We need a mobile manipulator for university labs and technical colleges: a wheeled robot with one arm that it can raise and lower, a gripper, and a depth camera that sees what it grips. They teach and do research on picking things from shelves and benches, and today they tie up staff bolting arms to carts. Plan for 100 a year.

It works indoors on level floors. It should be no wider than 600 mm, no taller than 1.75 m with the arm parked, under 90 kg, and able to turn round in a 1 m aisle. It should drive at 0.9 m/s. The arm's shoulder has to get down to 550 mm above the floor and up to 1,300 mm, end to end in 8 seconds. From the shoulder to the gripper's mounting face we need 550 mm of reach, with 1.5 kg in the gripper at full stretch, on objects from a sheet of card to 60 mm wide. It must stand steady with that load held out to either side at full height. When someone hits the emergency stop, everything comes to rest and nothing may drop.

It should run three hours on a charge, and the battery must come out with the robot standing. Their charging dock has its tongue 95 mm above the floor. The camera is settled: 90 x 25 x 25 mm with a 1/4-20 socket. Students will handle it, so no cables hanging outside, and the arm must come off without opening the body. We have our own milling, turning, grinding, sheet metal, welding and paint, and regular suppliers for castings, mouldings, prints, extrusions, forgings, springs, gears and circuit boards.

# The design

**What 1.5 kg at full stretch asks of the joints**

The shoulder-to-elbow distance is 266 mm, elbow to wrist 246 mm, and the pads grip up to 240 mm beyond the wrist. The payload therefore hangs 752 mm out: 1.5 x 9.81 x 0.752 = 11.1 N m. The links, at an estimated 3.9 kg, add about 15 N m. The shoulder must hold about 26 N m, the elbow about 13 and the wrist about 5.

The first joint sees the same 26 N m when the arm reaches sideways, so the first three joints share one size. Each has a frameless 0.42 N m motor and a 100:1 strain wave set. At 70% efficiency that gives 0.42 x 100 x 0.7 = 29 N m; the reducer's 27 N m mean rating is the limit. A 40:1 gear would give at most 17 N m, even without losses. The wrist joints use a 0.1 N m motor on the same principle: 7 N m against 5.

**Raising the shoulder**

A telescopic mast would park lower, but 1.75 m is allowed and each stage adds play under the arm. I use a fixed column, its top 1,560 mm above the floor, with a carriage inside. It carries the shoulder from 474 to 1,436 mm.

The first arm axis points forward from the carriage. Standing the same arm upright would need a bracket in front of the column, with its shelf 117 mm below the shoulder; pointing forward, the arm bolts flat to the carriage's plate.

Carriage, arm and load weigh about 9.6 kg, or 94 N. A belt on a 15 mm radius pulley would need 1.4 N m, more than the 0.64 N m servo gives without a gearbox. A ball screw of 10 mm lead turns that torque into about 360 N at 90% efficiency, and at 900 rpm it moves 150 mm/s. It can run back under load, so the servo has a 1.3 N m brake against the 0.15 N m needed.

Two size 15 rails sit in milled seats on a 40 x 100 mm aluminium extrusion. The stretched arm puts about 41 N m on the runners, whose centres are 66 mm apart: 41 / (2 x 0.066) = 310 N each, against 11.4 kN.

**Getting the arm out through a closed column**

The front has an 18 mm slot closed by two strip brushes. A steel blade 12 mm thick and 78 mm high joins the carriage to the arm's mount plate; its pointed ends part the bristles. Arm power, CAN and the camera's coaxial lead climb a steel tray, follow an energy chain of 15 mm bend radius and pass through the blade to a socket on the mount plate.

From there they run through the hollow joints. Hard stops at ±156°, ±102° and ±122° on the first, fourth and sixth joints keep them from winding up. The arm comes off with four M5 screws and one plug.

**A base that turns on the spot and keeps its grip**

Two 170 mm hub motors sit on the centreline, with four castors around them. Omnidirectional wheels would add sideways travel that nobody asks for, and at least one more drive.

Six wheels on a rigid frame would leave a driven wheel hanging over a dip. Springing the castors would let the arm tilt the base. So the driven wheels are sprung, with 7 mm of travel down and 10 mm up, on hardened posts.

Each spring is compressed from 82 to 60 mm at about 2.9 N/mm: 64 N. Two springs and the wheel's own weight press each tyre down with about 170 N. At a friction of 0.5 the pair can push 170 N; accelerating 81.5 kg at 0.8 m/s² takes 65 N. The motors' rated 6 N m gives 2 x 6 / 0.085 = 141 N.

The 8 mm steel chassis plate and top plate, joined by four posts, carry the column. The battery lies low between the wheels.

**Gripping card and 60 mm boxes**

A spindle motor pulls a nut with 400 N. The nut's pins work forked links with an 8.5 mm crank and a 42 mm arm, so each pad presses with about 200 x 8.5 / 42 = 40 N. With rubber at a friction of 0.5, two pads hold 40 N against the payload's 15 N. Parallel links keep the pads square from 70 mm open to shut, and the nut has 0.6 mm left when they meet, for squeezing card.

**Making a hundred a year**

This volume doesn't carry moulds or dies for arm parts. The arm's housings and links are milled or turned from 6061, with bearing seats bored; output hubs are 7075, except the first joint's, which is stainless because eight cone-point screws clamp its rim in the shoulder.

The base shell is 1.5 mm steel sheet, laser cut, rolled and welded. The column covers are 1.5 mm aluminium, which asks for flat blanks with plain bends. The front panels and arm caps have shapes that sheet can't follow, so they are laser-sintered PA12. Only the spine is extruded, because its chambers and screw ports run its full length.

Motors, reducers, bearings, rails, screw, castors, battery, computers and sensors are bought. Reducer ratings must be confirmed with the supplier before ordering.

**Assembly and service**

The chassis is built first with castors, posts, sprung blocks and electronics. The shell drops over it, then top plate and deck go on. The lift is built on the bench and bolted down with eight M8 screws, and its covers come on from the sides. The arm grows outward from its foot, each lead plugged in before its joint closes.

The battery goes in last, through the rear service door: four door screws and a stop angle with two screws.

**Check against the brief**

- Width: met, 521 mm over the main switch. Height: met, 1,562 mm over the cap's screw heads.
- Turning: met, 830 mm circle with the arm parked. The two antennas set it; they stick out 161 mm behind the shell and can be knocked, so before release they need hinges that give way.
- Mass: about 80 kg by estimate; to be weighed.
- Drive speed: 1 m/s by the motors' rating; to be tested.
- Shoulder height: met, 474 to 1,436 mm. Lift time: 962 / 150 = 6.4 s plus ramps; to be tested.
- Reach: met, 606 mm to the tool face. Payload: to be tested; 26 of 27 N m, with link masses still estimated and no arm brakes counted, leaves little margin at the shoulder.
- Objects: met, 0 to 70 mm.
- Standing steady: missed by estimate, and still to be tested. With the load out sideways at the top, I estimate that a push of some 20 N at the arm lifts the far castors, and the base leans until the wheel's travel ends. This is the price of a narrow base with sprung wheels, and it is too high: before release the sprung wheels must lock whenever the base stands, with or without power. How a lock grips each wheel's slider, against up to 800 N, is still to be worked out. The whole 800 N then counts, tipping over a line some 170 mm out, and lifting a side takes about (800 x 0.17 - 26) / 1.44 = 76 N; the locks add weight.
- Camera's view of the gripped object: to be tested. The open pads lie 69 mm beside the lens and 111 mm ahead of it. Looking straight out, the camera would need a field over 70° high to show them whole. So its tab on the tool plate leans, and tilts it 15° toward them: the pads are then 17° to one side of the lens axis, things far ahead 15° to the other, and a field 45° high shows both. That field has to be checked on the camera. Along the axis the pads are only about 125 mm away, which may be too near for depth. Before release depth must be measured on the approach; over the last stretch it may give only a picture. Whether that is enough is a question for the buyer, still open; if not, the tool plate's stem must hold the camera further from the pads.
- Emergency stop: missed, because of the arm. Brakes hold wheels and lift. The arm has none, to keep its joints short; each board shorts its motor instead. The loaded arm then sinks at 0.26 x 0.7 x 0.5 / 0.065² / 100 = 0.22 rad/s, about 13°/s. The gripper keeps its hold without power: its M4 spindle climbs at 0.7 / (π x 3.55) = 0.063, less than the thread's friction of about 0.1. Before release every arm joint needs a spring brake on its motor shaft, stronger than 26 / 100 = 0.26 N m in the first three. Their length and weight may take the first joint and the shoulder past the reducer's 27 N m and close to the motor's 29, so in both joints reducer, motor and brake must be sized for the new load.
- Three hours: 25.6 V x 30 Ah x 0.9 / 3 h = 230 W on average, as the last tenth is kept for parking the arm. Computers, router, lidar and camera take about 70 W; the rest is to be tested in use.
- Battery change and arm removal: met, by the steps above. Camera fitting: met, its 1/4-20 screw enters 5.5 mm. Hidden cables: met, all run inside or in grooves.
- Dock: height met, the contacts' middle is 95 mm up. They lie 33 mm behind the bumper's front, so the buyer must still confirm that the tongue reaches that far.

The model doesn't have the changes named above yet: its sprung wheels have no locks, its arm joints no brakes and its antennas no hinges, and the first joint and the shoulder still have their present reducers and motors.

Two more limits: the 50 mm castors won't climb a 12 mm door sill, and the tool face has its own hole pattern, not a standard robot flange.

design.py (build123d, millimetres) builds the pieces and their assembly, and ends with product, the parts list, where each made piece names the folder of its shop programs. Its other words: bodies: what moves as one, the first standing still; joins: how the copies of a body hold; joints: a tree, each at 0 in the pose drawn; stops: copies that meet at the end of a range; loops: pins that close a linkage; couples: gears, screws, belts and cables; rolls: how it runs on the floor; springs: their two ends; cables: drawn only; order: each copy with the way it comes from, and how far; show: about six seconds of the product at work; along: threaded on before the wire is fixed; bends: pressed aside as the other moves; yearly: how many are made in a year; spec: the ratings, loads, sizes and flows of such a product; drives: what moves each axis; tools: tool points with their payload. Part 1 of 5:

FILE: design.py
"""Single-arm lifting mobile manipulator: a round two-wheel base, a ball-screw lift and a six-axis arm with gripper and camera."""

import math
from types import SimpleNamespace

from build123d import *


# ---------------------------------------------------------------- sizes
PRESS, TUBE_PRESS = 0.04, 0.03  # interference of pressed posts and hubs, and of the thin wire tubes

# Base. Forward is -x; heights count from the floor.
BASE_R, SKIN, BEND_R = 252.5, 1.5, 2
INNER_R = BASE_R - SKIN
SKIRT_Z, DECK_Z, DECK_T = 36, 295, 3
RIM_Z, RIM_GAP = DECK_Z - DECK_T, 0.5
GAP_Z0, GAP_Z1 = 187, 237  # the lidar's gap
GAP_NOSE, GAP_END_X = (-165, 32), -6  # its wall runs from behind the lidar to the sides
GAP_END = (GAP_END_X, math.sqrt(INNER_R**2 - GAP_END_X**2))
GRILLE_Z, GRILLE_FROM_END, GRILLE_RINGS = 211, 31, ((7, 4, 25, 45), (13, 6, 10, 35))
LIDAR_X, LIDAR_HOLES = -215, (32, 56)
FLAT_X, FLAT_W = -249.3, 80  # the flat front
LOWER_FLAT, UPPER_FLAT = (56, 181), (243, 285)
WINDOW_Z, WINDOW, DOCK_Z, DOCK = 135, (76, 21), 95, (74, 42)
CONTROL_Z, SWITCH_ANGLE, BUTTON_ANGLES, PANEL_HOLE = 256, -79, (-69.5, -62.5, -55.5), 22.3
HATCH_ANGLE, HATCH_SPAN, HATCH_Z = -59, 9, (73, 195)
NAIL_SLOT, NAIL_SLOT_Z = 0.7, 162  # in degrees; the gap is wider along the hatch's front edge
CHARGE_Z, HATCH_MAGNET_ZS, HATCH_PIVOT_Z = 157, (128, 187), 122
DOOR_ANGLE, DOOR_SPAN, DOOR_Z, JAMB_T = 12, 74, (72, 265), 3  # service door over battery and fuses
SEAM_ANGLE = 60  # where the shell is welded
SLIT_ANGLE, SLIT_SPAN, SLIT_Z = 130, 22, 285
BUMPER_SPAN, BUMPER = 129, (15, 16)
PLATE_T, CHASSIS_Z, CHASSIS_R = 8, 70, 247
FLOOR_Z, TOP_PLATE_Z = CHASSIS_Z + PLATE_T, RIM_Z - PLATE_T
LUG_R, LUG_ANGLES = 238, (72, 108, 158, -72, -108, -158)
POSTS = [(x, s * y) for x, y in ((-72, 128), (80, 132)) for s in (-1, 1)]
WHEEL_R, WHEEL_W, WHEEL_Y, AXLE_D, AXLE_FLAT = 85, 45, 160, 16, 7
GUIDE_X, GUIDE_Y, GUIDE_D, BUSH_D, BUSH_L = 40, 139, 12, 21, 30  # two linear ball bushes on each post
AXLE_CLAMP, AXLE_HOLES = (40, 34, 8), (26, 20)
GUIDE_SEAT = (GUIDE_D - PRESS, 5)  # each post stands in a bored seat of the chassis plate
DROP, RISE, BLOCK_H, WASHER_T, SPRING_L = 7, 10, 72, 2.5, 60  # wheel travel; past its drop the far spring tilts the base no further
SLIDER_Z = FLOOR_Z + DROP
SPRING_Z = SLIDER_Z + BLOCK_H + WASHER_T
POST_TOP, SEAT_L = SPRING_Z + RISE, SPRING_L - RISE + 5
SPRING_D, SPRING_WIRE, SPRING_COILS, SPRING_FREE = 19, 2, 11, 82  # 65 N each: grip for the wheels, without lifting the base off its castors
CASTORS = [(x, s * y) for x, y in ((-168, 126), (138, 155)) for s in (-1, 1)]  # as far out as they can swivel within the shell
CASTOR_HOLES, CASTOR_TRAIL, CASTOR_R = 48, 15, 25
BATTERY, BATTERY_X, STRAP_T, STRAP_XS, STRAP_Y = (280, 168, 94), 47, 2, (-70, 78), 101  # it slides out through the service door
FOAM, FOAM_GAP = (30, 150, 6), 4  # squeezed by a third
STRAP_Z = FLOOR_Z + BATTERY[2] + FOAM_GAP
ANGLE, ANGLE_T, ANGLE_HOLE, DOCK_DEPTH = (28, 144, 34), 3, (19, 62), 26  # the stops of battery and dock contacts
POWER_AT, POWER_BOARD, POWER_HOLES, STANDOFF = (134, 130), (76, 84), (44, 74), 10
POWER_PLUGS = {"battery": (-25, -16), "contactor": (-25, 8), "dock": (-9, -35), "clamp": (8, 36.5),
               **{name: (25, 26.25 - 10.5 * k) for k, name in enumerate(("wheels", "lift", "arm", "column", "base", "charge"))}}


def unit_sizes(x, y, z, size, sockets, ears):
    """An electronic unit: its place, its case, its columns and rows of sockets, and the angle of its two ears."""
    return SimpleNamespace(place=Pos(x, y, z), size=size, sockets=sockets, ears=ears)


EAR, EAR_T, SOCKET, SOCKET_PITCH = 6, 2, (13, 12, 6), (18, 15)
BASE_PC = unit_sizes(-158, 0, FLOOR_Z, (70, 100, 35), (2, 6), 90)
WHEEL_DRIVER = unit_sizes(140, -128, FLOOR_Z, (64, 76, 34), (2, 3), 0)
CONTACTOR = unit_sizes(-116, 160, FLOOR_Z, (40, 44, 50), (1, 2), 90)
SURGE_CLAMP = unit_sizes(-116, -160, FLOOR_Z, (40, 44, 50), (1, 1), 90)

# Column and lift.
FRONT_X, BACK_X, COLUMN_W, TOP_Z = -20, 96, 140, 1560
SLOT_W, SLOT_Z = 18, (395, 1497)
REAR_X = 219
HOOD_BACK = [(BACK_X, TOP_Z - SKIN), (BACK_X, 629, 20), (203, 525, 40), (REAR_X, 452, 200), (REAR_X, DECK_Z)]  # corners with their inside radii
SLOPE = math.degrees(math.atan2(HOOD_BACK[1][1] - HOOD_BACK[2][1], HOOD_BACK[2][0] - BACK_X))
BACK_SPLIT, BACK_JAMB, JAMB_Y = 16, (30, 18), 58  # below the second bend the back is a door
STOP_DOWN_SLOPE, ANTENNA_Y, ANTENNA_Z = 79, 19, 376
PLINTH_W, PLINTH_X, PLINTH_Z, SEAM = 400, 110, 372, 0.3
COVER_SCREW_Z, FILLER_SCREW_Z, FILLER_Y, HOOD_Y, PLINTH_YS = 311, 379, 15, 58, (83, 174)
BACK_SCREWS = [(s * 10, z) for z in (700, 1500) for s in (-1, 1)]
LUG_ZS, CAP_LUG_X, COVER_FOOT_Z = (700, 1100, 1450), 1, 360  # the covers are screwed on and come off sideways
FOOT_T = 10
FOOT_Z = DECK_Z + FOOT_T
FOOT_BOLTS = [(x, s * y) for x, y in ((12, 85), (12, 178), (98, 178), (170, 88)) for s in (-1, 1)]
FOOT_DOWELS, DOWEL_SLOT = [(55, -182), (55, 182)], (8, 6.02)  # the first dowel has a round hole, the second a slot toward it
LOOM_HOLE, LOOM_D = (128, 0), 32
BAR, BAR_SCREWS = (14, 12), (40, 130)  # cover bar
SPINE, SPINE_TOP, PORT_Y = (40, 100), 1541, 25
SPINE_X = BACK_X - SKIN - SPINE[0]
PORT_X = SPINE_X + SPINE[0] / 2
RAIL_Y, RAIL_Z, RAIL_L, RAIL_PITCH, RAIL_H, RUNNER_HOLES, RUNNER_Z = 42, 395, 1140, 60, 28, 26, 33  # size 15 profile rail
RUNNER_L, RUNNER_W, RAIL_W, RAIL_SEAT, RAIL_PLAY = 61.4, 34, 15, 1.5, 0.3  # the rails lie in milled seats
RAIL_HOLES = [RAIL_PITCH * (k + 0.5) for k in range(RAIL_L // RAIL_PITCH)]
GUSSET_T, GUSSET_SIDE, GUSSET_FOOT = 10, (335, 385, 485), (110, 150, 190)
GUSSET_X = PORT_X + 3
SCREW_X, SCREW_Z, SCREW_L, LEAD = 31.5, 383, 1160, 10  # ball screw 16 x 10
NUT_PCD, NUT_ANGLES = 38, (45, 90, 135, 225, 270, 315)
MOTOR_PCD, MOTOR_SPIGOT = 70, 50  # 60 mm servo flange
BLOCK, BLOCK_HOLES, CAP_HOLES, CAP_T = (42, 88), (28, 74), (30, 32), 6
KEY_Y, KEY_ZS = 12, (318, 341)  # a key reaches the coupling's clamp screws through filler and bearing block
BUFFER_X, BUFFER_Y, BUFFER_H, HEAD_T = 20.5, 33, 20, 12
BUFFER_POST = 20  # stops the blade a finger's room short of the slot's end
ARM_Z = 984
CARRIAGE_H, CARRIAGE_X, WING_T, WING_Y, BOSS_Y = 130, 0, 12, 60, 24
WING_X = SPINE_X - RAIL_H - WING_T
BLADE, BLADE_NOSE, BLADE_SCREW_Z, GROOVE = (12, 78), 16, 20, 2  # its pointed ends part the brushes
BRUSH, BRUSH_BACK = (1.2, 22), (3.5, 5)  # thickness and height of a strip brush and of its back; two of them close the slot
MOUNT_X, MOUNT_T, MOUNT_W, MOUNT_UP, MOUNT_DOWN, MOUNT_HOLES = -33, 10, 80, 40, 50, 70
MOUNT_DOWELS = [(24, -20), (24, 20)]  # below and beside J1
PLUG_DOWN, PLUG_Y, PLUG_L, PLUG_THREAD, LEAD_GROOVE = 39, 12, 28, (12, 5, 12), 6.5  # the arm is plugged in on the mount plate's face; the thread's size, start and end
PLUG_ROOM = (38, 16, 40)  # in the keel, for the plug and the slack of its leads
LIFT = (SCREW_Z + CAP_T + BUFFER_H + CARRIAGE_H / 2 - ARM_Z, SPINE_TOP - BUFFER_POST - BUFFER_H - CARRIAGE_H / 2 - ARM_Z)
SENSOR_REACH = RUNNER_Z + RUNNER_L / 2 - 5  # an end switch sees its runner 5 before the buffer
SENSOR_ZS, SENSOR_X = (round(ARM_Z + LIFT[0] - SENSOR_REACH), 640, round(ARM_Z + LIFT[1] + SENSOR_REACH)), PORT_X + 3
CHAIN_X, CHAIN_Y, CHAIN_R, LINK_SIZE, CHAIN_L = -8, -44, 15, (15, 10), 500  # the energy chain: its middle, bend, links and straight length
CHAIN_END_L, CHAIN_END_Z, LUG_X, TAB_T = 26, -52, 6, 3  # its moving end on the carriage
LOOP_X, LOOP_ZS, LOOP_T, GUIDE_T, GUIDE_ZS = 4, (530, 905), 3, 2, (380, 920)  # its guide
TRAY_X, TRAY_W, TRAY_T, TRAY_POST, TRAY_ZS = 64, 14, 2, 13, (370, LOOP_ZS[1] + 30)  # the arm's leads are tied to a tray as far as the chain
TIE, TIE_NOTCH, TIE_PITCH, TIE_XS, WIRE_D = (2.5, 1), (1.5, 5), 120, (10, 50), 1.5  # the ties' strap, notches and places; the wires of the arm bus
COMPUTER_Z, COMPUTER, COMPUTER_HOLES = 435, (48, 92, 124), (20, 138)
ROUTER = unit_sizes(183, 0, FOOT_Z, (44, 84, 58), (2, 3), 0)
LIFT_DRIVE = unit_sizes(55, 132, FOOT_Z, (100, 66, 30), (2, 4), 90)
RELAY = unit_sizes(28, -132, FOOT_Z, (45, 66, 28), (2, 4), 90)
CONVERTER = unit_sizes(85, -132, FOOT_Z, (50, 66, 28), (1, 4), 90)
ARM_RELAY = unit_sizes(132, -112, FOOT_Z, (30, 56, 28), (1, 3), 90)

# Arm. In each link x runs outward, y down and z to the robot's left; angles count downward.
FOOT_R, FOOT_L, FOOT_FLANGE, KEEL_W = 33, 71, 4.5, 46
SHOULDER_X, ELBOW, WRIST = 117, (261, 49), (245, -26)
J2_POSE, J3_POSE, J5_POSE = -62.5, 83, 22
J4_BACK, J5_FACE, J6_FACE = 38, 33, 86.5  # output faces, from the wrist's centre
GAP, CHEEK_T, PROUD, WIRE_WAY = 0.7, 7, 2, 7  # running gap; fork cheek; hub beyond its joint; bore for leads
BAR_HALF, BAR_SIDE, CHEEK_R, FORK_BASE, FORK_FLAT, FORK_END = 17, 19, 29, 34, 45, 66
ELBOW_FLARE, ELBOW_FLAT, ELBOW_END = 198, 221, 272
SHOULDER_WAY, ELBOW_WAY = (FORK_BASE + 5.5, 0), (229.5, 22.5)
HALF_SCREWS, HALF_DOWELS, ELBOW_SCREW = [(75, -10), (75, 10), (135, -10), (135, 10), (190, 10)], [(105, -11), (165, 11)], (224, -3)
FOREARM_END, FOREARM_W, FOREARM_HOLES, FOREARM_BORE = 137, 28, (15, 19), 12
FOREARM_WAY, FOREARM_WAY_ANGLE, SHOULDER_WAY_R = 32, -45, 30.5
LINER_HOLE, SMALL_LINER, GROOVE_DEPTH, NOTCH_DEPTH = 8.1, (7, 6.5), 3.5, 8.5  # the leads' ways are lined
NECK_L, NECK_D, NECK_DOWELS = 10, 52, [(-15, 0), (15, 0)]  # the shoulder's collar on the hub of J1
NECK_SCREW, NECK_SCREW_Z, NECK_DRAW, NECK_RELIEF = (6, 10), 6.2, 0.36, (25, 0.3)  # cone points in offset seats draw the rim of the hub's end onto the shoulder
J1_RANGE, J4_RANGE, J6_RANGE = 156, 102, 122  # each way, to the hard stops
STOP_R, STOP_LUG, STOP_SLEEVE = 36.5, (35.5, 8), (10, 6, 12)  # a lug on the collar meets two sleeved pins in the keel
STOP_PIN_ANGLE, STOP_GROOVE = 120, (3.6, 2)  # a pin in the bearing ring of J4 and J6 runs in a groove of the link
WRIST_CHEEK_R, BRACKET_T, WRIST_WAY_X, TOOL_T, TOOL_HOLES = 27, 10, -31.8, 7, (38, 20)
TOOL_PILOT, TOOL_DOWEL = 14, (21, -55)  # locate the gripper; the dowel by radius and angle
WRIST_TAB, LID_PROUD, FOREARM_BLEND = (12, 11, 1.2), 2, 3  # the tab on J6; the lid of J5; where the forearm's bar meets its barrel
CAMERA_X, CAMERA_Z, CAMERA, STEM_W = 60, 18.5, (25, 90, 25), 20  # high enough for its screw to come in over the stem
CAMERA_TILT, CAMERA_LEAD_Z = 15, -9.5  # it leans toward the pads; its lead's socket, from its middle

# The two sizes of joint. z = 0 is the output face, the joint lies below
RING_T, RACE_Z, GEAR_Z, REAR, NIP = 4, -3, -11, 12, 0.02  # each ring of the roller bearing is clamped by the nip, and then the faces beside it meet
SHIM_T, SHIM_W, SHIM_PLAY = 0.1, 1.25, 0.5  # a shim on each ring, picked at assembly, makes up what the ring lacks of its width
SHIM_Z = RACE_Z + SHIM_T
FRONT_BEARING, REAR_BEARING, SHAFT_BORE, LIP_D = (17, 23, 4), (12, 18, 4), 9, 15.4  # 6703 in the web, 6701 in the end plate
WAVE, WAVE_H, WEB_RELIEF, WEB_LIP = (22.7, 19.5, 0.4), 0.7, 0.5, (20, 1)  # a wave washer behind the web's lip preloads both
WEB_T = WEB_RELIEF + WEB_LIP[1] + WAVE_H + FRONT_BEARING[2]
GEAR_BORE, PILOT_Z, SPACER_LIP, GEAR_SCREW, GEAR_SCREW_Z = 11, -15, 2, (3, 30), -3.2  # the hub's pilot centres the flexspline
HUB_PCD, HUB_SCREW, HUB_SCREW_Z, HUB_DOWEL, HUB_TURN = 15.5, (2.5, 12), -1.4, (2.5, 6), 14  # they hold the small joint's gear flange to its hub
TUBE_D, TUBE_BODY, TUBE_SEAT, OUTPUT_MAGNET = 8, 8.4, 6, (12, 2)  # the wire tube has a shoulder at each end, and stands free of the rotor shaft
POLE_DISC, LINK_DOWEL_ANGLES = (29, 1.5, 1.3), (90, 210)  # diameter, thickness and gap to the board; the dowels fit one way only
BOARD_D, BOARD_T, BOARD_PCD, BOARD_ANGLES, LEAD_R = 40, 1, 35, (60, 180, 300), 17.5
LAND, INSULATOR_T = (39, 31), 0.25  # the board lies on a film on the end plate's land
BRIDGE_AT, HEAT_PAD = (11.6, -6.2), (6, 6, 3.8)  # the pad lies between the board's bridge and the cover
BUS_AT, BUS_PITCH, BUS_L, CAN_AT = (1.5, 12), 4, 7, (-12.5, 5.5)  # the bus comes in at -y on the board and goes on from +y
WRIST_ANGLES, IDLER = (0, 90, 180, 270), (17, 26, 5)


def joint_sizes(**sizes):
    j = SimpleNamespace(**sizes)
    j.face = GEAR_Z - j.gear_flange[1]  # the flexspline's boss lies here
    j.spline = j.face - j.gear.reach  # the circular spline's front
    j.web = j.spline - j.gear.width
    j.plate = REAR - j.length
    j.stack_top = (j.web - WEB_T + j.plate + j.stack) / 2
    j.stack_end = j.stack_top - j.stack
    j.rear = j.plate - 0.5  # the rear bearing's seat ends here
    j.board = j.plate - 4.7  # its connectors have 0.8 under the cover
    j.radial = j.plate - 6.5  # height of the radial screws
    j.tail = j.board - 2.1  # where the wire tube ends
    return j


# Flat strain wave sets, with the mating sizes of Harmonic Drive CSD-17-100-2A and CSD-14-100-2A; room is what the cup needs round it.
CSD_17 = SimpleNamespace(od=60, width=5, pcd=54, screws=8, reach=7.5, cup=43, room=45, boss=(27.2, 1.7), boss_pcd=19.5, boss_holes=8, cam_bore=15, cam_width=5, cam_pcd=21)
CSD_14 = SimpleNamespace(od=50, width=4.5, pcd=44, screws=6, reach=6.5, cup=35.5, room=38, boss=(23, 1.4), boss_pcd=17, boss_holes=9, cam_bore=11, cam_width=4, cam_pcd=17)
LARGE = joint_sizes(name="Large", od=62, bore=52, length=68, journal=25, race=41, flange=37, link_pcd=31, link_m=3, skirt=46, gear=CSD_17, gear_flange=(28, 2.5), boss_screw=(4, 12),
                    stator=50, stack=14, winding=4, stator_bore=35, rotor=26, cover_angles=(90, 160, 200, 270))
SMALL = joint_sizes(name="Small", od=53, bore=46, length=60, journal=20, race=36, flange=32, link_pcd=26.5, link_m=2.5, skirt=41, gear=CSD_14, gear_flange=(24, 3), boss_screw=(3, 4),
                    stator=40, stack=8, winding=3.6, stator_bore=25.5, rotor=17, cover_angles=(90, 270))
CHEEK_IN = LARGE.length / 2 + GAP
CHEEK_OUT = CHEEK_IN + CHEEK_T
IDLER_STUB, IDLER_SEAT = IDLER[0] + 0.01, IDLER[1] + 0.02  # the 6803 is pressed on the cover's stub, and its outer ring slides into the cheek
NECK_X = FOOT_L + GAP + NECK_L - SHOULDER_X

# Gripper. x from the wrist's centre, y across the fingers.
GRIP_FLANGE_T, GRIP_HALF, GRIP_W, GRIP_END, GRIP_HOLES = 4, 13, 36, 195, (24, 14)
GRIP_X = J6_FACE + GAP + TOOL_T + GRIP_FLANGE_T
INNER_PIVOT, OUTER_PIVOT, LINK_L, LINK_T, LINK_Z, PIN_D = (185, 15), (177, 27), 42, 3, 4, 3
OPEN, SWING, CRANK = 36, 25, 8.5  # link angle when open; half its swing; pivot to the nut's pin
NUT_HALF = CRANK * math.tan(math.radians(SWING))  # half the nut's stroke
KNUCKLE = (OUTER_PIVOT[0] - INNER_PIVOT[0], OUTER_PIVOT[1] - INNER_PIVOT[1])
BULKHEAD, GRIP_SCREWS, GRIP_SCREW_Y = (169, 172), (112, 150), 13.5
PAD, PAD_X, PAD_Y = (15, 17, 1.5), 12.5, -3.2
SHUT = math.degrees(math.asin((PAD[2] - PAD_Y - INNER_PIVOT[1]) / LINK_L))  # link angle at which the pads meet
STROKE, OVERTRAVEL = NUT_HALF + CRANK * math.tan(math.radians(OPEN - SWING - SHUT)), 0.6  # the nut has room to go on, and squeeze the pads

# Screws: pitch, clearance hole, socket head diameter.
METRIC = {2: (0.4, 2.4, 3.8), 2.5: (0.45, 2.9, 4.5), 3: (0.5, 3.4, 5.5), 4: (0.7, 4.5, 7), 5: (0.8, 5.5, 8.5), 6: (1, 6.6, 10), 8: (1.25, 9, 13)}
UP, DOWN = (Align.CENTER, Align.CENTER, Align.MIN), (Align.CENTER, Align.CENTER, Align.MAX)
FLIP = Rot(180, 0, 0)


# ---------------------------------------------------------------- features
def facing(origin, normal, x=None):
    """A place whose z is the normal."""
    return Plane(origin, x_dir=x, z_dir=normal).location


def polar(r, angle):
    return r * math.cos(math.radians(angle)), r * math.sin(math.radians(angle))


def circle_of(pcd, count, z=0, start=0):
    return [Pos(*polar(pcd / 2, start + 360 * k / count), z) for k in range(count)]


def grid_of(dx, dy, z=0):
    return [Pos(x * dx / 2, y * dy / 2, z) for x in (-1, 1) for y in (-1, 1)]


def radial(r, angles, z):
    return [facing((*polar(r, a), z), (*polar(1, a), 0), (0, 0, 1)) for a in angles]


def within(frame, places):
    return [frame * p for p in places]


def rounded(*corners):
    """A polygon; a third number rounds that corner."""
    with BuildSketch() as shape:
        Polygon(*[c[:2] for c in corners], align=None)
        for c in corners:
            if len(c) > 2 and c[2]:
                fillet(shape.vertices().sort_by_distance((*c[:2], 0))[0], c[2])
    return shape.sketch


def strip_sides(corners, t):
    """Both faces of a bent strip. The metal lies left of the line; a third number is a bend's inside radius."""
    points = [Vector(*c[:2]) for c in corners]
    lefts = [Vector(0, 0, 1).cross(b - a).normalized() for a, b in zip(points, points[1:])]
    face, back = [], []
    for c, p, a, b in zip(corners, points, lefts[:1] + lefts, lefts + lefts[-1:]):
        q = p + (a + b) * (t / (1 + a.dot(b)))
        radii = (0, 0) if len(c) < 3 else (c[2] + t, c[2]) if a.cross(b).Z > 0 else (c[2], c[2] + t)
        face.append((p.X, p.Y, radii[0]))
        back.append((q.X, q.Y, radii[1]))
    return face, back


def strip(corners, t):
    face, back = strip_sides(corners, t)
    return rounded(*face, *back[::-1])


def tangent(r, point, side, centre=(0, 0)):
    """Where a line from the point touches a circle."""
    dx, dy = point[0] - centre[0], point[1] - centre[1]
    x, y = polar(r, math.degrees(math.atan2(dy, dx) + side * math.acos(r / math.hypot(dx, dy))))
    return centre[0] + x, centre[1] + y


def teardrop(r, *corners, centre=(0, 0)):
    """A circle drawn out to corners, which are listed anticlockwise."""
    with BuildSketch() as shape:
        add(rounded(centre, tangent(r, corners[0], -1, centre), *corners, tangent(r, corners[-1], 1, centre)))
        with Locations(centre):
            Circle(r)
    return shape.sketch


def turned(*profile):
    """A body of revolution about z, from (diameter, z) corners."""
    with BuildPart() as body:
        with BuildSketch(Plane.XZ):
            Polygon(*[(d / 2, z) for d, z in profile], align=None)
        revolve(axis=Axis.Z)
    return body.part


def tube(od, bore, z0, z1):
    return turned((bore, z0), (od, z0), (od, z1), (bore, z1))


def sector(r0, r1, z0, z1, angle, span):
    with BuildPart() as body:
        with BuildSketch(Plane.XZ.rotated((0, 0, angle - span / 2))):
            Polygon((r0, z0), (r1, z0), (r1, z1), (r0, z1), align=None)
        revolve(axis=Axis.Z, revolution_arc=span)
    return body.part


def block(xs, ys, zs, mode=Mode.ADD):
    with Locations((sum(xs) / 2, sum(ys) / 2, sum(zs) / 2)):
        Box(abs(xs[1] - xs[0]), abs(ys[1] - ys[0]), abs(zs[1] - zs[0]), mode=mode)


def drill(places, d, depth):
    with Locations(*places):
        Cylinder(d / 2, depth, align=DOWN, mode=Mode.SUBTRACT)


def clear(places, m, depth):
    drill(places, METRIC[m][1], depth)


def tap(places, m, depth):
    """A blind thread, with its tap drill two pitches deeper."""
    drill(places, m, depth)
    drill(places, m - METRIC[m][0], depth + 2 * METRIC[m][0])


def sink(places, m, depth):
    """A hole for an ISO 10642 head that lies flush at the place."""
    clear(places, m, depth)
    with Locations(*within_each(places, Pos(0, 0, 0.5))):
        Cone(m / 2, 1.12 * m + 0.5, 0.62 * m + 0.5, align=DOWN, mode=Mode.SUBTRACT)


def within_each(places, step):
    return [p * step for p in places]


def spots(points, z):
    return [Pos(x, y, z) for x, y in points]


def under(places):
    return within_each(places, FLIP)


def bevel(start, end, inward, size):
    """A chamfer along an edge at height z that fades out at both ends; inward is the sign of y into the metal."""
    a, b, side = Vector(start), Vector(end), math.copysign(1, start[2])
    cuts = []
    for share, deep in ((0, -0.2), (0.15, size), (0.85, size), (1, -0.2)):
        p = a + (b - a) * share
        cuts.append(Wire.make_polygon([p + (0, inward * (deep + 1), side), p + (0, -inward, side), p + (0, -inward, -side * (deep + 1))]))
    return Solid.make_loft(cuts, ruled=True)


# ---------------------------------------------------------------- places that several pieces share
def ear_holes(unit, z):
    return [Rot(0, 0, unit.ears) * Pos(s * (unit.size[unit.ears // 90] / 2 + EAR), 0, z) for s in (-1, 1)]


def socket_places(columns, rows, z):
    """Column by column, each from left to right."""
    return [Pos(SOCKET_PITCH[0] * (i - (columns - 1) / 2), SOCKET_PITCH[1] * (k - (rows - 1) / 2), z) for i in range(columns) for k in range(rows)]


SIDES = (Rot(0, 0, 180), Rot(0, 0, 0))  # left, right
BASE_EARS = [unit.place * p for unit in (BASE_PC, WHEEL_DRIVER, CONTACTOR, SURGE_CLAMP) for p in ear_holes(unit, 0)]
FOOT_EARS = [unit.place * p for unit in (ROUTER, LIFT_DRIVE, RELAY, CONVERTER, ARM_RELAY) for p in ear_holes(unit, 0)]
GUIDES = [(s * x, s * GUIDE_Y) for s in (-1, 1) for x in (-GUIDE_X, GUIDE_X)]
CASTOR_PLATES = [Pos(x, y) * Rot(0, 0, math.degrees(math.atan2(y, x))) for x, y in CASTORS]
CASTOR_SCREWS = [plate * p for plate in CASTOR_PLATES for p in grid_of(CASTOR_HOLES, CASTOR_HOLES)]
STRAP_SCREWS = spots([(x, s * STRAP_Y) for x in STRAP_XS for s in (-1, 1)], 0)
ANGLES = [Pos(FLAT_X + DOCK_DEPTH, 0), *[Pos(BATTERY_X, 0) * side * Pos(BATTERY[0] / 2, 0) for side in SIDES]]  # behind the dock contacts, before and behind the battery
ANGLE_HOLES = spots([(ANGLE_HOLE[0], s * ANGLE_HOLE[1]) for s in (-1, 1)], 0)
ANGLE_SCREWS = [angle * p for angle in ANGLES for p in ANGLE_HOLES]
LUG_SPOTS = [polar(LUG_R, a) for a in LUG_ANGLES]
WALL_WAY = (Vector(GAP_END) - Vector(GAP_NOSE)).normalized()
WALL_FOOT = Vector(GAP_END) - WALL_WAY * GRILLE_FROM_END
GRILLES = [facing((WALL_FOOT.X, s * WALL_FOOT.Y, GRILLE_Z), (-WALL_WAY.Y, s * WALL_WAY.X, 0), (0, 0, 1)) for s in (-1, 1)]
FRONT = facing((FLAT_X, 0, 0), (-1, 0, 0), (0, -1, 0))  # y is the height
CONTROLS = radial(BASE_R, (SWITCH_ANGLE, *BUTTON_ANGLES), CONTROL_Z)
HATCH_MAGNETS = [p for z in HATCH_MAGNET_ZS for p in radial(INNER_R, [HATCH_ANGLE], z)]
BUMPER_LEAD = radial(BASE_R, [169], SKIRT_Z + BUMPER[1] / 2)[0]
CHARGE_SOCKET = radial(INNER_R - 16, [HATCH_ANGLE], CHARGE_Z)[0]
DOOR_SCREWS = [p for z in (DOOR_Z[0] + 20, DOOR_Z[1] - 20) for p in radial(BASE_R, [DOOR_ANGLE + s * (DOOR_SPAN / 2 - 2) for s in (-1, 1)], z)]

STOP_AT = Pos(BACK_X, 0, HOOD_BACK[1][1]) * Rot(0, SLOPE, 0) * Pos(STOP_DOWN_SLOPE, 0, 0)
ANTENNAS = [facing((REAR_X, s * ANTENNA_Y, ANTENNA_Z), (1, 0, 0)) for s in (-1, 1)]
BACK_PLACES = [facing((BACK_X, y, z), (1, 0, 0)) for y, z in BACK_SCREWS]
BACK_WAY = (Vector(HOOD_BACK[3][0], 0, HOOD_BACK[3][1]) - Vector(HOOD_BACK[2][0], 0, HOOD_BACK[2][1])).normalized()
SPLIT = facing(Vector(HOOD_BACK[2][0], 0, HOOD_BACK[2][1]) + BACK_WAY * BACK_SPLIT, (-BACK_WAY.Z, 0, BACK_WAY.X), BACK_WAY)  # x runs down the door
JAMBS = [SPLIT * Pos(2 + BACK_JAMB[0] / 2, s * JAMB_Y) for s in (-1, 1)]
LUG_SEATS = [*[facing((BACK_X, 0, z), (1, 0, 0), (0, 0, -1)) for z in LUG_ZS], STOP_AT, Pos(CAP_LUG_X, 0, TOP_Z)]  # on the back, its slope and the cap
COVER_LUGS = [seat * Pos(0, s * JAMB_Y) for s in (-1, 1) for seat in LUG_SEATS]
DOOR_FEET = [facing((REAR_X, s * 40, DECK_Z + FOOT_T / 2), (1, 0, 0)) for s in (-1, 1)]
PLINTH_CORNER, PLINTH_END = Vector(PLINTH_X, PLINTH_W / 2), Vector(REAR_X, COLUMN_W / 2 + SEAM + 1)
PLINTH_WAY = (PLINTH_END - PLINTH_CORNER).normalized()


def on_plinth(side, along, z):
    p = PLINTH_CORNER + PLINTH_WAY * along
    return facing((p.X, side * p.Y, z), (-PLINTH_WAY.Y, side * PLINTH_WAY.X, 0), (0, 0, 1))


def on_front(y, z=COVER_SCREW_Z, x=FRONT_X):
    return facing((x, y, z), (-1, 0, 0))


PLINTH_REAR = [on_plinth(s, 85, DECK_Z + FOOT_T / 2) for s in (-1, 1)]
SERVICE_SOCKET = on_plinth(-1, 125, 326)
BAR_X = FRONT_X + SKIN + BAR[0] / 2 + 1.5
FILLER_FEET = [(FRONT_X + 12, s * 7) for s in (-1, 1)]
PORTS = [(PORT_X, s * PORT_Y) for s in (-1, 1)]
GUSSET_FEET = [(x, s * (SPINE[1] + GUSSET_T) / 2) for s in (-1, 1) for x in GUSSET_FOOT]
MOTOR_SCREWS = within(Pos(SCREW_X, 0), circle_of(MOTOR_PCD, 4, start=45))
BLOCK_DOWELS = [(0, s * BLOCK_HOLES[1] / 2) for s in (-1, 1)]
BUFFERS = [(BUFFER_X, s * BUFFER_Y) for s in (-1, 1)]
SENSORS = [facing((SENSOR_X, SPINE[1] / 2, z), (0, 1, 0), (-1, 0, 0)) for z in SENSOR_ZS]
SENSOR_HOLES = spots([(0, -6), (0, 6)], 0)
COMPUTER_AT = facing((BACK_X - SKIN, 0, COMPUTER_Z), (1, 0, 0), (0, 1, 0))
COMPUTER_SOCKETS = within(facing((BACK_X + 22, 0, COMPUTER_Z - COMPUTER[2] / 2), (0, 0, -1), (-1, 0, 0)), socket_places(1, 6, 0))
RUNNERS = [(s * RAIL_Y, z) for s in (-1, 1) for z in (-RUNNER_Z, RUNNER_Z)]
RUNNER_SCREWS = [facing((WING_X, y, z), (-1, 0, 0), (0, 0, 1)) * p for y, z in RUNNERS for p in grid_of(RUNNER_HOLES, RUNNER_HOLES)]
NUT_SCREWS = [Pos(SCREW_X, 0) * Pos(*polar(NUT_PCD / 2, a), -CARRIAGE_H / 2) * FLIP for a in NUT_ANGLES]
BLADE_SCREWS = [on_front(0, s * BLADE_SCREW_Z, MOUNT_X) for s in (-1, 1)]
KEY_WAYS = [on_front(KEY_Y, z) for z in KEY_ZS]
CHAIN_END = facing((LUG_X, -BOSS_Y, CHAIN_END_Z), (0, -1, 0), (1, 0, 0))  # on the carriage's side; y is up
TAB_SCREWS = within(CHAIN_END, SENSOR_HOLES)
ARM_SOCKET = facing((MOUNT_X, PLUG_Y, -PLUG_DOWN), (-1, 0, 0), (0, -1, 0))
SOCKET_HOLES = spots([(12, 0), (19, 0)], 0)
LOOP_SCREWS = within(facing((SENSOR_X + 4, -SPINE[1] / 2, 0), (0, -1, 0), (-1, 0, 0)), SENSOR_HOLES)
GUIDE_FACE = facing((LOOP_X, CHAIN_Y, 0), (-1, 0, 0), (0, -1, 0))  # on a loop bracket; y is up
LOOPS = [Pos(0, 0, z) for z in LOOP_ZS]
TRAY = facing((0, -SPINE[1] / 2 - TRAY_POST, 0), (0, -1, 0), (1, 0, 0))  # its face toward the carriage; y is up
TRAY_HOLES = [(GUSSET_X, z) for z in (SENSOR_ZS[0], (SENSOR_ZS[0] + TRAY_ZS[1]) / 2, TRAY_ZS[1])]  # the lowest post passes the gusset's notch
TRAY_POSTS = within(TRAY, spots(TRAY_HOLES, -TRAY_POST))
TIES = [Pos(TRAY_X, z) for z in range(TRAY_ZS[0] + 10, TRAY_ZS[1], TIE_PITCH)] + [Pos(x, TRAY_ZS[1]) * Rot(0, 0, -90) for x in TIE_XS]

# Links, and the joints within them.
FOOT = facing((MOUNT_X, 0, ARM_Z), (0, -1, 0), (-1, 0, 0))
SHOULDER = FOOT * Pos(SHOULDER_X, 0)
UPPER = SHOULDER * Rot(0, 0, J2_POSE)
FORE = UPPER * Pos(*ELBOW) * Rot(0, 0, J3_POSE)
BRACKET = FORE * Pos(*WRIST)
HAND = BRACKET * Rot(0, 0, J5_POSE)
GRIP = HAND * facing((0, 0, 0), (0, -1, 0), (1, 0, 0))
J1_IN_FOOT = facing((FOOT_L, 0, 0), (1, 0, 0), (0, 1, 0))
J2_IN_SHOULDER = Pos(0, 0, LARGE.length / 2) * Rot(0, 0, 180)
J3_IN_FORE = Pos(0, 0, LARGE.length / 2) * Rot(0, 0, FOREARM_WAY_ANGLE)
J4_IN_BRACKET = facing((-J4_BACK, 0, 0), (1, 0, 0), (0, -1, 0))
J5_IN_HAND = Pos(0, 0, J5_FACE)
J5_HUB_IN_BRACKET = J5_IN_HAND * Rot(0, 0, 30)
J6_IN_HAND = facing((J6_FACE, 0, 0), (1, 0, 0), (0, -1, 0))
ARM_WAYS = [Pos(*centre) * Rot(0, 0, math.degrees(math.atan2(y - centre[1], x - centre[0]))) for centre, (x, y) in (((0, 0), SHOULDER_WAY), (ELBOW, ELBOW_WAY))]
HUBS_IN_UPPER = [place * Pos(0, 0, LARGE.length / 2) * Rot(0, 0, 30) for place in ARM_WAYS]  # the leads' groove passes between two screws
J1, J2, J3 = FOOT * J1_IN_FOOT, SHOULDER * J2_IN_SHOULDER, FORE * J3_IN_FORE
J4, J5, TOOL = BRACKET * J4_IN_BRACKET, HAND * J5_IN_HAND, HAND * J6_IN_HAND
J6 = TOOL * Rot(0, 0, 45)
BIG, LITTLE = [J1, J2, J3], [J4, J5, J6]  # the fixed sides
BIG_OUT, LITTLE_OUT = [J1, *within(UPPER, HUBS_IN_UPPER)], [J4, BRACKET * J5_HUB_IN_BRACKET, TOOL * Rot(0, 0, 30)]
NECK_ANGLES = [22.5 + 45 * k for k in range(8)]
NECK_SEATS = radial(LARGE.flange / 2, NECK_ANGLES, NECK_SCREW_Z - NECK_DRAW)
NECK_SCREWS = radial(NECK_D / 2 + 0.25, NECK_ANGLES, NECK_SCREW_Z)
STOP_PINS = [Pos(*polar(STOP_R, s * (180 - J1_RANGE - math.degrees(math.asin((STOP_LUG[1] + STOP_SLEEVE[0]) / 2 / STOP_R)))), -RING_T) for s in (-1, 1)]
STOP_PIN = Pos(*polar(SMALL.gear.pcd / 2, STOP_PIN_ANGLE))
FOOT_SCREWS = within(facing((FOOT_FLANGE, 0, 0), (1, 0, 0), (0, 1, 0)), grid_of(MOUNT_HOLES, MOUNT_HOLES))
EARTH_SCREW = Pos(15, 38, KEEL_W / 2)
FLANGE_Z = FOREARM_END - WRIST[0] + J4_BACK  # the forearm's end, in J4
LINK_TIP = Vector(INNER_PIVOT) + Vector(polar(LINK_L, OPEN))
HANDS = (GRIP, GRIP * FLIP)  # left, right
GRIP_END_FACE = facing((GRIP_X, 0, 0), (-1, 0, 0), (0, 1, 0))
CAMERA_SEAT = Pos(CAMERA_X, 0, CAMERA_Z) * Rot(0, -CAMERA_TILT, 0)  # x points into the camera, z along its lens axis
CAMERA_SCREW = CAMERA_SEAT * facing((-4, 0, 0), (-1, 0, 0))


def gear_screws(j, z):
    return circle_of(j.gear.pcd, j.gear.screws, z, 180 / j.gear.screws)


def boss_screws(j, z):
    """In the small joint every third place is left to the screws and dowels of the gear flange."""
    return [p for k, p in enumerate(circle_of(j.gear.boss_pcd, j.gear.boss_holes, z)) if j is LARGE or k % 3]


def hub_screws(z):
    return circle_of(HUB_PCD, 3, z, -HUB_TURN)


def hub_dowels(z):
    return circle_of(HUB_PCD, 3, z, HUB_TURN)[:2]


def puller_holes(j):
    """In the wave generator."""
    return circle_of(j.gear.cam_pcd, 4, j.web + j.gear.cam_width)


def board_screws(z):
    return [Pos(*polar(BOARD_PCD / 2, a), z) for a in BOARD_ANGLES]


def link_dowels(j, z):
    return [Pos(*polar(j.link_pcd / 2, a), z) for a in LINK_DOWEL_ANGLES]


def lead_hole(j, inset=0):
    """Where the bus leaves a joint's cover."""
    return radial(j.bore / 2 - inset, [0], j.plate - 7)[0]


def cover_screws(j, r=None, angles=None):
    return radial((r or j.od / 2) - 0.2, angles or j.cover_angles, j.radial)


# ---------------------------------------------------------------- base
def make_chassis_plate():
    with BuildPart() as plate:
        with BuildSketch():
            Circle(CHASSIS_R)
            for side in SIDES:  # wheel and axle block
                with Locations(side * Pos(0, WHEEL_Y + WHEEL_W / 2)):
                    RectangleRounded(2 * WHEEL_R + 12, WHEEL_W + 10, 5, mode=Mode.SUBTRACT)
                with Locations(side * Pos(0, GUIDE_Y)):
                    RectangleRounded(60, 44, 5, mode=Mode.SUBTRACT)
                    SlotOverall(2 * (GUIDE_Y - BATTERY[1] / 2 - 2), 24, rotation=90, mode=Mode.SUBTRACT)  # the motor's lead moves with the wheel
            with Locations((-CHASSIS_R, 0)):  # room for the front panel
                RectangleRounded(70, FLAT_W + 24, 5, mode=Mode.SUBTRACT)
            with Locations(Rot(0, 0, HATCH_ANGLE) * Pos(CHASSIS_R + 6, 0)):  # and for the hatch frame
                RectangleRounded(28, 62, 5, mode=Mode.SUBTRACT)
        extrude(amount=PLATE_T)
        top = Pos(0, 0, PLATE_T)
        clear(spots(POSTS, PLATE_T), 8, PLATE_T)
        d, deep = GUIDE_SEAT
        with Locations(*spots(GUIDES, PLATE_T)):
            add(turned((0, 0), (d + 0.6, 0), (d, -0.3), (d, -deep), (0, -deep)), mode=Mode.SUBTRACT)
        clear(spots(GUIDES, PLATE_T), 6, PLATE_T)
        clear(spots(LUG_SPOTS, PLATE_T), 4, PLATE_T)
        drill(within(Pos(0, 0, -CHASSIS_Z), BASE_EARS), 4, PLATE_T)
        drill(within(top, CASTOR_SCREWS), 6, PLATE_T)
        drill(within(top, STRAP_SCREWS + ANGLE_SCREWS), 5, PLATE_T)
        drill(within(Pos(*POWER_AT), grid_of(*POWER_HOLES, PLATE_T)), 3, PLATE_T)
    return plate.part


def make_top_plate():
    with BuildPart() as plate:
        with BuildSketch():
            half = [(-95, 145, 15), (-5, 198, 15), (115, 198, 15), (195, 100, 20)]
            add(rounded(*half, *[(x, -y, r) for x, y, r in half[::-1]]))
            with Locations((SCREW_X, 0)):
                RectangleRounded(68, 68, 4, mode=Mode.SUBTRACT)
            with Locations(LOOM_HOLE):
                Circle(LOOM_D / 2 + 4, mode=Mode.SUBTRACT)
        extrude(amount=PLATE_T)
        sink(spots(POSTS, PLATE_T), 8, PLATE_T)
        drill(spots(FOOT_BOLTS, PLATE_T), 8, PLATE_T)
        drill(spots(FOOT_DOWELS, PLATE_T), 5.98, PLATE_T)
    return plate.part


def make_deck():
    with BuildPart() as deck:
        with BuildSketch():
            Circle(BASE_R)
            with Locations((SCREW_X, 0)):
                RectangleRounded(68, 68, 4, mode=Mode.SUBTRACT)
            with Locations(LOOM_HOLE):
                Circle(LOOM_D / 2 + 4, mode=Mode.SUBTRACT)
        extrude(amount=DECK_T)
        clear(spots(FOOT_BOLTS, DECK_T), 8, DECK_T)
        clear(spots(FOOT_DOWELS, DECK_T), 6, DECK_T)
    return deck.part


def make_deck_post():
    h = TOP_PLATE_Z - FLOOR_Z
    with BuildPart() as post:
        add(turned((0, 0), (19, 0), (20, 0.5), (20, h - 0.5), (19, h), (0, h)))
        tap([Pos(0, 0, h), FLIP], 8, 16)
    return post.part


def make_guide_post():
    h, d = POST_TOP - FLOOR_Z + GUIDE_SEAT[1], GUIDE_D
    with BuildPart() as post:
        add(turned((0, 0), (d - 1, 0), (d, 0.5), (d, h - 0.5), (d - 1, h), (0, h)))
        tap([Pos(0, 0, h), FLIP], 6, 13)
    return post.part


def make_spring_seat():
    """Its stem guides the spring, and ends the wheel's rise."""
    under_head, d = SPRING_L - RISE, SPRING_D + 2
    return turned((6.6, 0), (14, 0), (14.6, 0.3), (14.6, under_head), (d, under_head), (d, SEAT_L - 0.5), (d - 1, SEAT_L), (6.6, SEAT_L))


def make_wheel_spring():
    return tube(SPRING_D, SPRING_D - 2 * SPRING_WIRE, 0, SPRING_L)


def make_axle_block():
    """Its groove opens downward, so that a wheel drops out once the clamp is off."""
    low, foot, r = SLIDER_Z - WHEEL_R, 0.3 - AXLE_FLAT, AXLE_D / 2
    top, half = low + BLOCK_H, AXLE_CLAMP[0] / 2
    with BuildPart() as slider:
        with BuildSketch(Plane.XZ):
            add(rounded((-54, top), (-54, low), (-half - 6, low, 6.5), (-half, foot), (half, foot), (half + 6, low, 6.5), (54, low), (54, top),
                        (26, top), (26, low + 20, 8), (-26, low + 20, 8), (-26, top)))
            with Locations((0, -r)):
                SlotCenterToCenter(AXLE_D, AXLE_D, rotation=90, mode=Mode.SUBTRACT)
        extrude(amount=AXLE_CLAMP[1] / 2, both=True)
        drill(spots([(-GUIDE_X, 0), (GUIDE_X, 0)], top), BUSH_D, BLOCK_H)  # bush seats
        tap(under(grid_of(*AXLE_HOLES, foot)), 5, 11)
    return slider.part


def make_axle_clamp():
    """Bears on the axle's flat, and takes the wheel's torque."""
    with BuildPart() as clamp:
        with BuildSketch():
            RectangleRounded(*AXLE_CLAMP[:2], 3)
        extrude(amount=AXLE_CLAMP[2])
        clear(grid_of(*AXLE_HOLES, AXLE_CLAMP[2]), 5, AXLE_CLAMP[2])
    return clamp.part


def make_stop_angle():
    """Its upright takes the push of the battery, or of docking; a notch passes the dock's lead."""
    with BuildPart() as angle:
        with BuildSketch(Plane.XZ):
            add(strip([(0, ANGLE[2]), (0, 0, ANGLE_T), (ANGLE[0], 0)], ANGLE_T))
        extrude(amount=ANGLE[1] / 2, both=True)
        with BuildSketch(Plane.YZ):
            with Locations((0, ANGLE[2])):
                SlotOverall(2 * (ANGLE[2] - DOCK_Z + FLOOR_Z + 5), 12, rotation=90)
        extrude(amount=ANGLE_T, mode=Mode.SUBTRACT)
        clear(within(Pos(0, 0, ANGLE_T), ANGLE_HOLES), 5, ANGLE_T)
    return angle.part


def make_battery_strap():
    y, high = BATTERY[1] / 2 + 1, STRAP_Z - FLOOR_Z
    with BuildPart() as strap:
        with BuildSketch(Plane.YZ):
            add(strip([(-STRAP_Y - 10, 0), (-y, 0, BEND_R), (-y, high, BEND_R), (y, high, BEND_R), (y, 0, BEND_R), (STRAP_Y + 10, 0)], STRAP_T))
        extrude(amount=FOAM[0] / 2, both=True)
        clear(spots([(0, -STRAP_Y), (0, STRAP_Y)], STRAP_T), 5, STRAP_T)
    return strap.part

def make_shell():
    def opening(z0, z1, angle, span):
        add(sector(INNER_R - 1, BASE_R + 1, z0, z1, angle, span), mode=Mode.SUBTRACT)

    with BuildPart() as shell:
        add(sector(INNER_R, BASE_R, SKIRT_Z, RIM_Z - RIM_GAP, SEAM_ANGLE + 180, 359.9))
        opening(GAP_Z0, GAP_Z1, 180, 2 * math.degrees(math.acos(-GAP_END_X / INNER_R)))
        for z0, z1 in (LOWER_FLAT, UPPER_FLAT):
            opening(z0, z1, 180, 2 * math.degrees(math.asin(FLAT_W / 2 / INNER_R)))
        opening(HATCH_Z[0] - 1, HATCH_Z[1] + 1, HATCH_ANGLE, HATCH_SPAN + 0.5)
        opening(HATCH_Z[0] - 1, NAIL_SLOT_Z, HATCH_ANGLE - HATCH_SPAN / 2, 2 * NAIL_SLOT)
        opening(DOOR_Z[0] - 1, DOOR_Z[1] + 1, DOOR_ANGLE, DOOR_SPAN + 0.5)
        for side in (-1, 1):  # vent slits
            opening(SLIT_Z - SKIN, SLIT_Z, side * SLIT_ANGLE, SLIT_SPAN)
            for end in (-1, 1):
                opening(SLIT_Z - 7, SLIT_Z - SKIN, side * SLIT_ANGLE + end * (SLIT_SPAN - 0.4) / 2, 0.4)
        drill(CONTROLS, PANEL_HOLE, 3)
        drill([BUMPER_LEAD], 5, 3)
    return shell.part


def gap_wall_line():
    end = Vector(GAP_END) - WALL_WAY * 0.2
    return [(end.X, -end.Y), (GAP_NOSE[0], -GAP_NOSE[1], BEND_R), (*GAP_NOSE, BEND_R), (end.X, end.Y)][::-1]


def gap_outline():
    """Floor and roof reach behind the wall, as a land for its weld."""
    with BuildSketch() as shape:
        back = [(x + 9, y) for x, y, *_ in gap_wall_line()]
        Polygon(*back, (back[-1][0], -300), (-300, -300), (-300, 300), (back[0][0], 300), align=None)
        Circle(INNER_R, mode=Mode.INTERSECT)
    return shape.sketch


def make_gap_roof():
    with BuildPart() as roof:
        extrude(gap_outline(), amount=SKIN)
    return roof.part


def make_gap_floor():
    with BuildPart() as floor:
        extrude(gap_outline(), amount=SKIN)
        clear(within(Pos(LIDAR_X, 0), grid_of(*LIDAR_HOLES, SKIN)), 3, SKIN)
        drill([Pos(LIDAR_X, 0, SKIN)], 16, SKIN)
    return floor.part


def grille_slots():
    with BuildSketch() as slots:
        Circle(2)
        for r, count, start, span in GRILLE_RINGS:
            for k in range(count):
                SlotArc(CenterArc((0, 0), r, start + 360 * k / count, span), 3.4)
    return slots.sketch


def make_gap_wall():
    with BuildPart() as wall:
        with BuildSketch(Plane.XY.offset(GAP_Z0)):
            add(strip(gap_wall_line(), SKIN))
        extrude(amount=GAP_Z1 - GAP_Z0)
        slots = grille_slots()
        with BuildSketch(*[Plane(grille) for grille in GRILLES]):  # for the loudspeakers
            add(slots)
        extrude(amount=-SKIN, mode=Mode.SUBTRACT)
    return wall.part


def make_shell_lug():
    with BuildPart() as lug:
        with BuildSketch():
            RectangleRounded(40, 24, 3)
            with Locations((-LUG_R, 0)):
                Circle(INNER_R, mode=Mode.INTERSECT)
            with Locations((-20, 0)):
                Rectangle(20, 30, mode=Mode.SUBTRACT)
        extrude(amount=4)
        drill([Pos(0, 0, 4)], 4, 4)
    return lug.part


def front_panel(z0, z1):
    """A flat face in the shell's opening, on a rim that is bonded inside the shell."""
    with BuildPart() as panel:
        with Locations((0, 0, z0 - 4)):
            Cylinder(INNER_R, z1 - z0 + 8, align=UP)
        block((-BASE_R, FLAT_X + 6), (-FLAT_W / 2 - 8, FLAT_W / 2 + 8), (z0 - 4, z1 + 4), Mode.INTERSECT)
        block((FLAT_X, FLAT_X + 6), (0.3 - FLAT_W / 2, FLAT_W / 2 - 0.3), (z0 + 0.3, z1 - 0.3))
        block((-BASE_R, FLAT_X), (-FLAT_W / 2, FLAT_W / 2), (z0, z1), Mode.SUBTRACT)
        block((FLAT_X, FLAT_X + 0.5), (-0.4, 0.4), (z0, z1), Mode.SUBTRACT)  # centre seam
    return panel.part


def make_upper_panel():
    return front_panel(*UPPER_FLAT)


def make_lower_panel():
    with BuildPart() as panel:
        add(front_panel(*LOWER_FLAT))
        for side in (-1, 1):  # ribs stiffen the narrow sides of its openings
            block((FLAT_X + 5, FLAT_X + 16), sorted((side * (FLAT_W / 2 + 3.5), side * (FLAT_W / 2 + 8))), LOWER_FLAT)
        with BuildSketch(Plane(FRONT)):
            with Locations((0, WINDOW_Z)):
                SlotOverall(WINDOW[0] + 0.6, WINDOW[1] + 0.6)
        extrude(amount=-2, mode=Mode.SUBTRACT)
        with BuildSketch(Plane(FRONT)):
            with Locations((0, WINDOW_Z)):
                SlotOverall(WINDOW[0] - 8, WINDOW[1] - 8)
            with Locations((0, DOCK_Z)):
                Rectangle(DOCK[0] + 0.6, DOCK[1] + 0.6)
        extrude(amount=-6, mode=Mode.SUBTRACT)
    return panel.part


def make_sensor_window():
    with BuildPart() as window:
        with BuildSketch():
            SlotOverall(*WINDOW)
        extrude(amount=2)
    return window.part


def make_hatch():
    return sector(INNER_R, BASE_R, *HATCH_Z, HATCH_ANGLE, HATCH_SPAN)


def make_hatch_frame():
    with BuildPart() as frame:
        add(sector(INNER_R - 8, INNER_R, HATCH_Z[0] - 7, HATCH_Z[1] + 7, HATCH_ANGLE, HATCH_SPAN + 3.5))
        # Pressed at its foot with 17 N, the hatch tilts into this hollow and off its magnets.
        add(sector(INNER_R - 6.5, INNER_R + 1, HATCH_Z[0] - 1, HATCH_PIVOT_Z, HATCH_ANGLE, HATCH_SPAN + 0.5), mode=Mode.SUBTRACT)
        with Locations(CHARGE_SOCKET * Pos(0, 0, -2)):  # a well for the charging socket
            Box(46, 34, 15, align=UP)
        with Locations(CHARGE_SOCKET):
            Box(40, 28, 20, align=UP, mode=Mode.SUBTRACT)
        drill([CHARGE_SOCKET], 16.3, 2)
        drill(HATCH_MAGNETS, 8.3, 3.1)
    return frame.part


def make_service_door():
    with BuildPart() as door:
        add(sector(INNER_R, BASE_R, *DOOR_Z, DOOR_ANGLE, DOOR_SPAN))
        clear(DOOR_SCREWS, 3, 3)
    return door.part


def make_door_frame():
    with BuildPart() as frame:
        add(sector(INNER_R - JAMB_T, INNER_R, DOOR_Z[0] - 8, DOOR_Z[1] + 8, DOOR_ANGLE, DOOR_SPAN + 4))
        add(sector(INNER_R - JAMB_T - 1, BASE_R, DOOR_Z[0] + 5, DOOR_Z[1] - 5, DOOR_ANGLE, DOOR_SPAN - 8), mode=Mode.SUBTRACT)
        drill(DOOR_SCREWS, 3, 6)
    return frame.part


def make_power_board():
    with BuildPart() as board:
        with BuildSketch():
            RectangleRounded(*POWER_BOARD, 3)
        extrude(amount=1.6)
        drill(grid_of(*POWER_HOLES, 1.6), 3.2, 1.6)
    return board.part


# ---------------------------------------------------------------- column and lift
def make_foot_plate():
    inside = strip_sides([(REAR_X, PLINTH_END.Y), (PLINTH_X, PLINTH_W / 2), (FRONT_X, PLINTH_W / 2)], SKIN)[1]
    rear = Vector(inside[0][:2]) + PLINTH_WAY * ((REAR_X - SKIN - inside[0][0]) / PLINTH_WAY.X)
    side = Vector(inside[1][:2]) + PLINTH_WAY * 6
    half = [(FRONT_X + 6, side.Y, 3), (side.X, side.Y, 5), (rear.X, rear.Y, 5)]
    with BuildPart() as plate:
        with BuildSketch():
            add(rounded(*half, *[(x, -y, r) for x, y, r in half[::-1]]))
        extrude(amount=FOOT_T)
        centre = Pos(SCREW_X, 0)
        drill([centre * FLIP], MOTOR_SPIGOT, 4)
        drill([centre * FLIP], 34, FOOT_T)
        drill(spots([LOOM_HOLE], FOOT_T), LOOM_D, FOOT_T)
        drill(under(MOTOR_SCREWS), 5, FOOT_T)
        clear(spots(FOOT_BOLTS, FOOT_T), 8, FOOT_T)
        drill(spots(FOOT_DOWELS[:1], FOOT_T) + within(centre, spots(BLOCK_DOWELS, FOOT_T)), DOWEL_SLOT[1], FOOT_T)
        with BuildSketch():
            with Locations(FOOT_DOWELS[1]):
                SlotOverall(*DOWEL_SLOT, rotation=90)
        extrude(amount=FOOT_T, mode=Mode.SUBTRACT)
        sink(under(spots(PORTS, 0)), 8, FOOT_T)
        sink(under(spots(GUSSET_FEET, 0) + within(centre, grid_of(*BLOCK_HOLES))), 6, FOOT_T)
        drill(within(Pos(0, 0, -DECK_Z), FOOT_EARS), 4, FOOT_T)
        sink(under(spots(FILLER_FEET, 0)), 3, FOOT_T)
        drill(spots([(BAR_X, s * y) for s in (-1, 1) for y in BAR_SCREWS], FOOT_T), 4, FOOT_T)
        tap([Pos(0, 0, -DECK_Z) * p * Pos(0, 0, -SKIN) for p in PLINTH_REAR + DOOR_FEET], 3, 8)
    return plate.part


def spine_section():
    with BuildSketch() as section:
        with Locations((-RAIL_SEAT / 2, 0)):
            RectangleRounded(SPINE[0] + RAIL_SEAT, SPINE[1], 1)
        with Locations((-0.5, 0)):
            RectangleRounded(SPINE[0] - 9, 38, 4, mode=Mode.SUBTRACT)
        with Locations((4.5, -37.5), (4.5, 37.5)):  # thick under the rails
            RectangleRounded(SPINE[0] - 17, 13, 3, mode=Mode.SUBTRACT)
        with Locations((0, -PORT_Y), (0, PORT_Y)):  # screw ports, at the core size of M8
            Circle(3.375, mode=Mode.SUBTRACT)
    return section.sketch
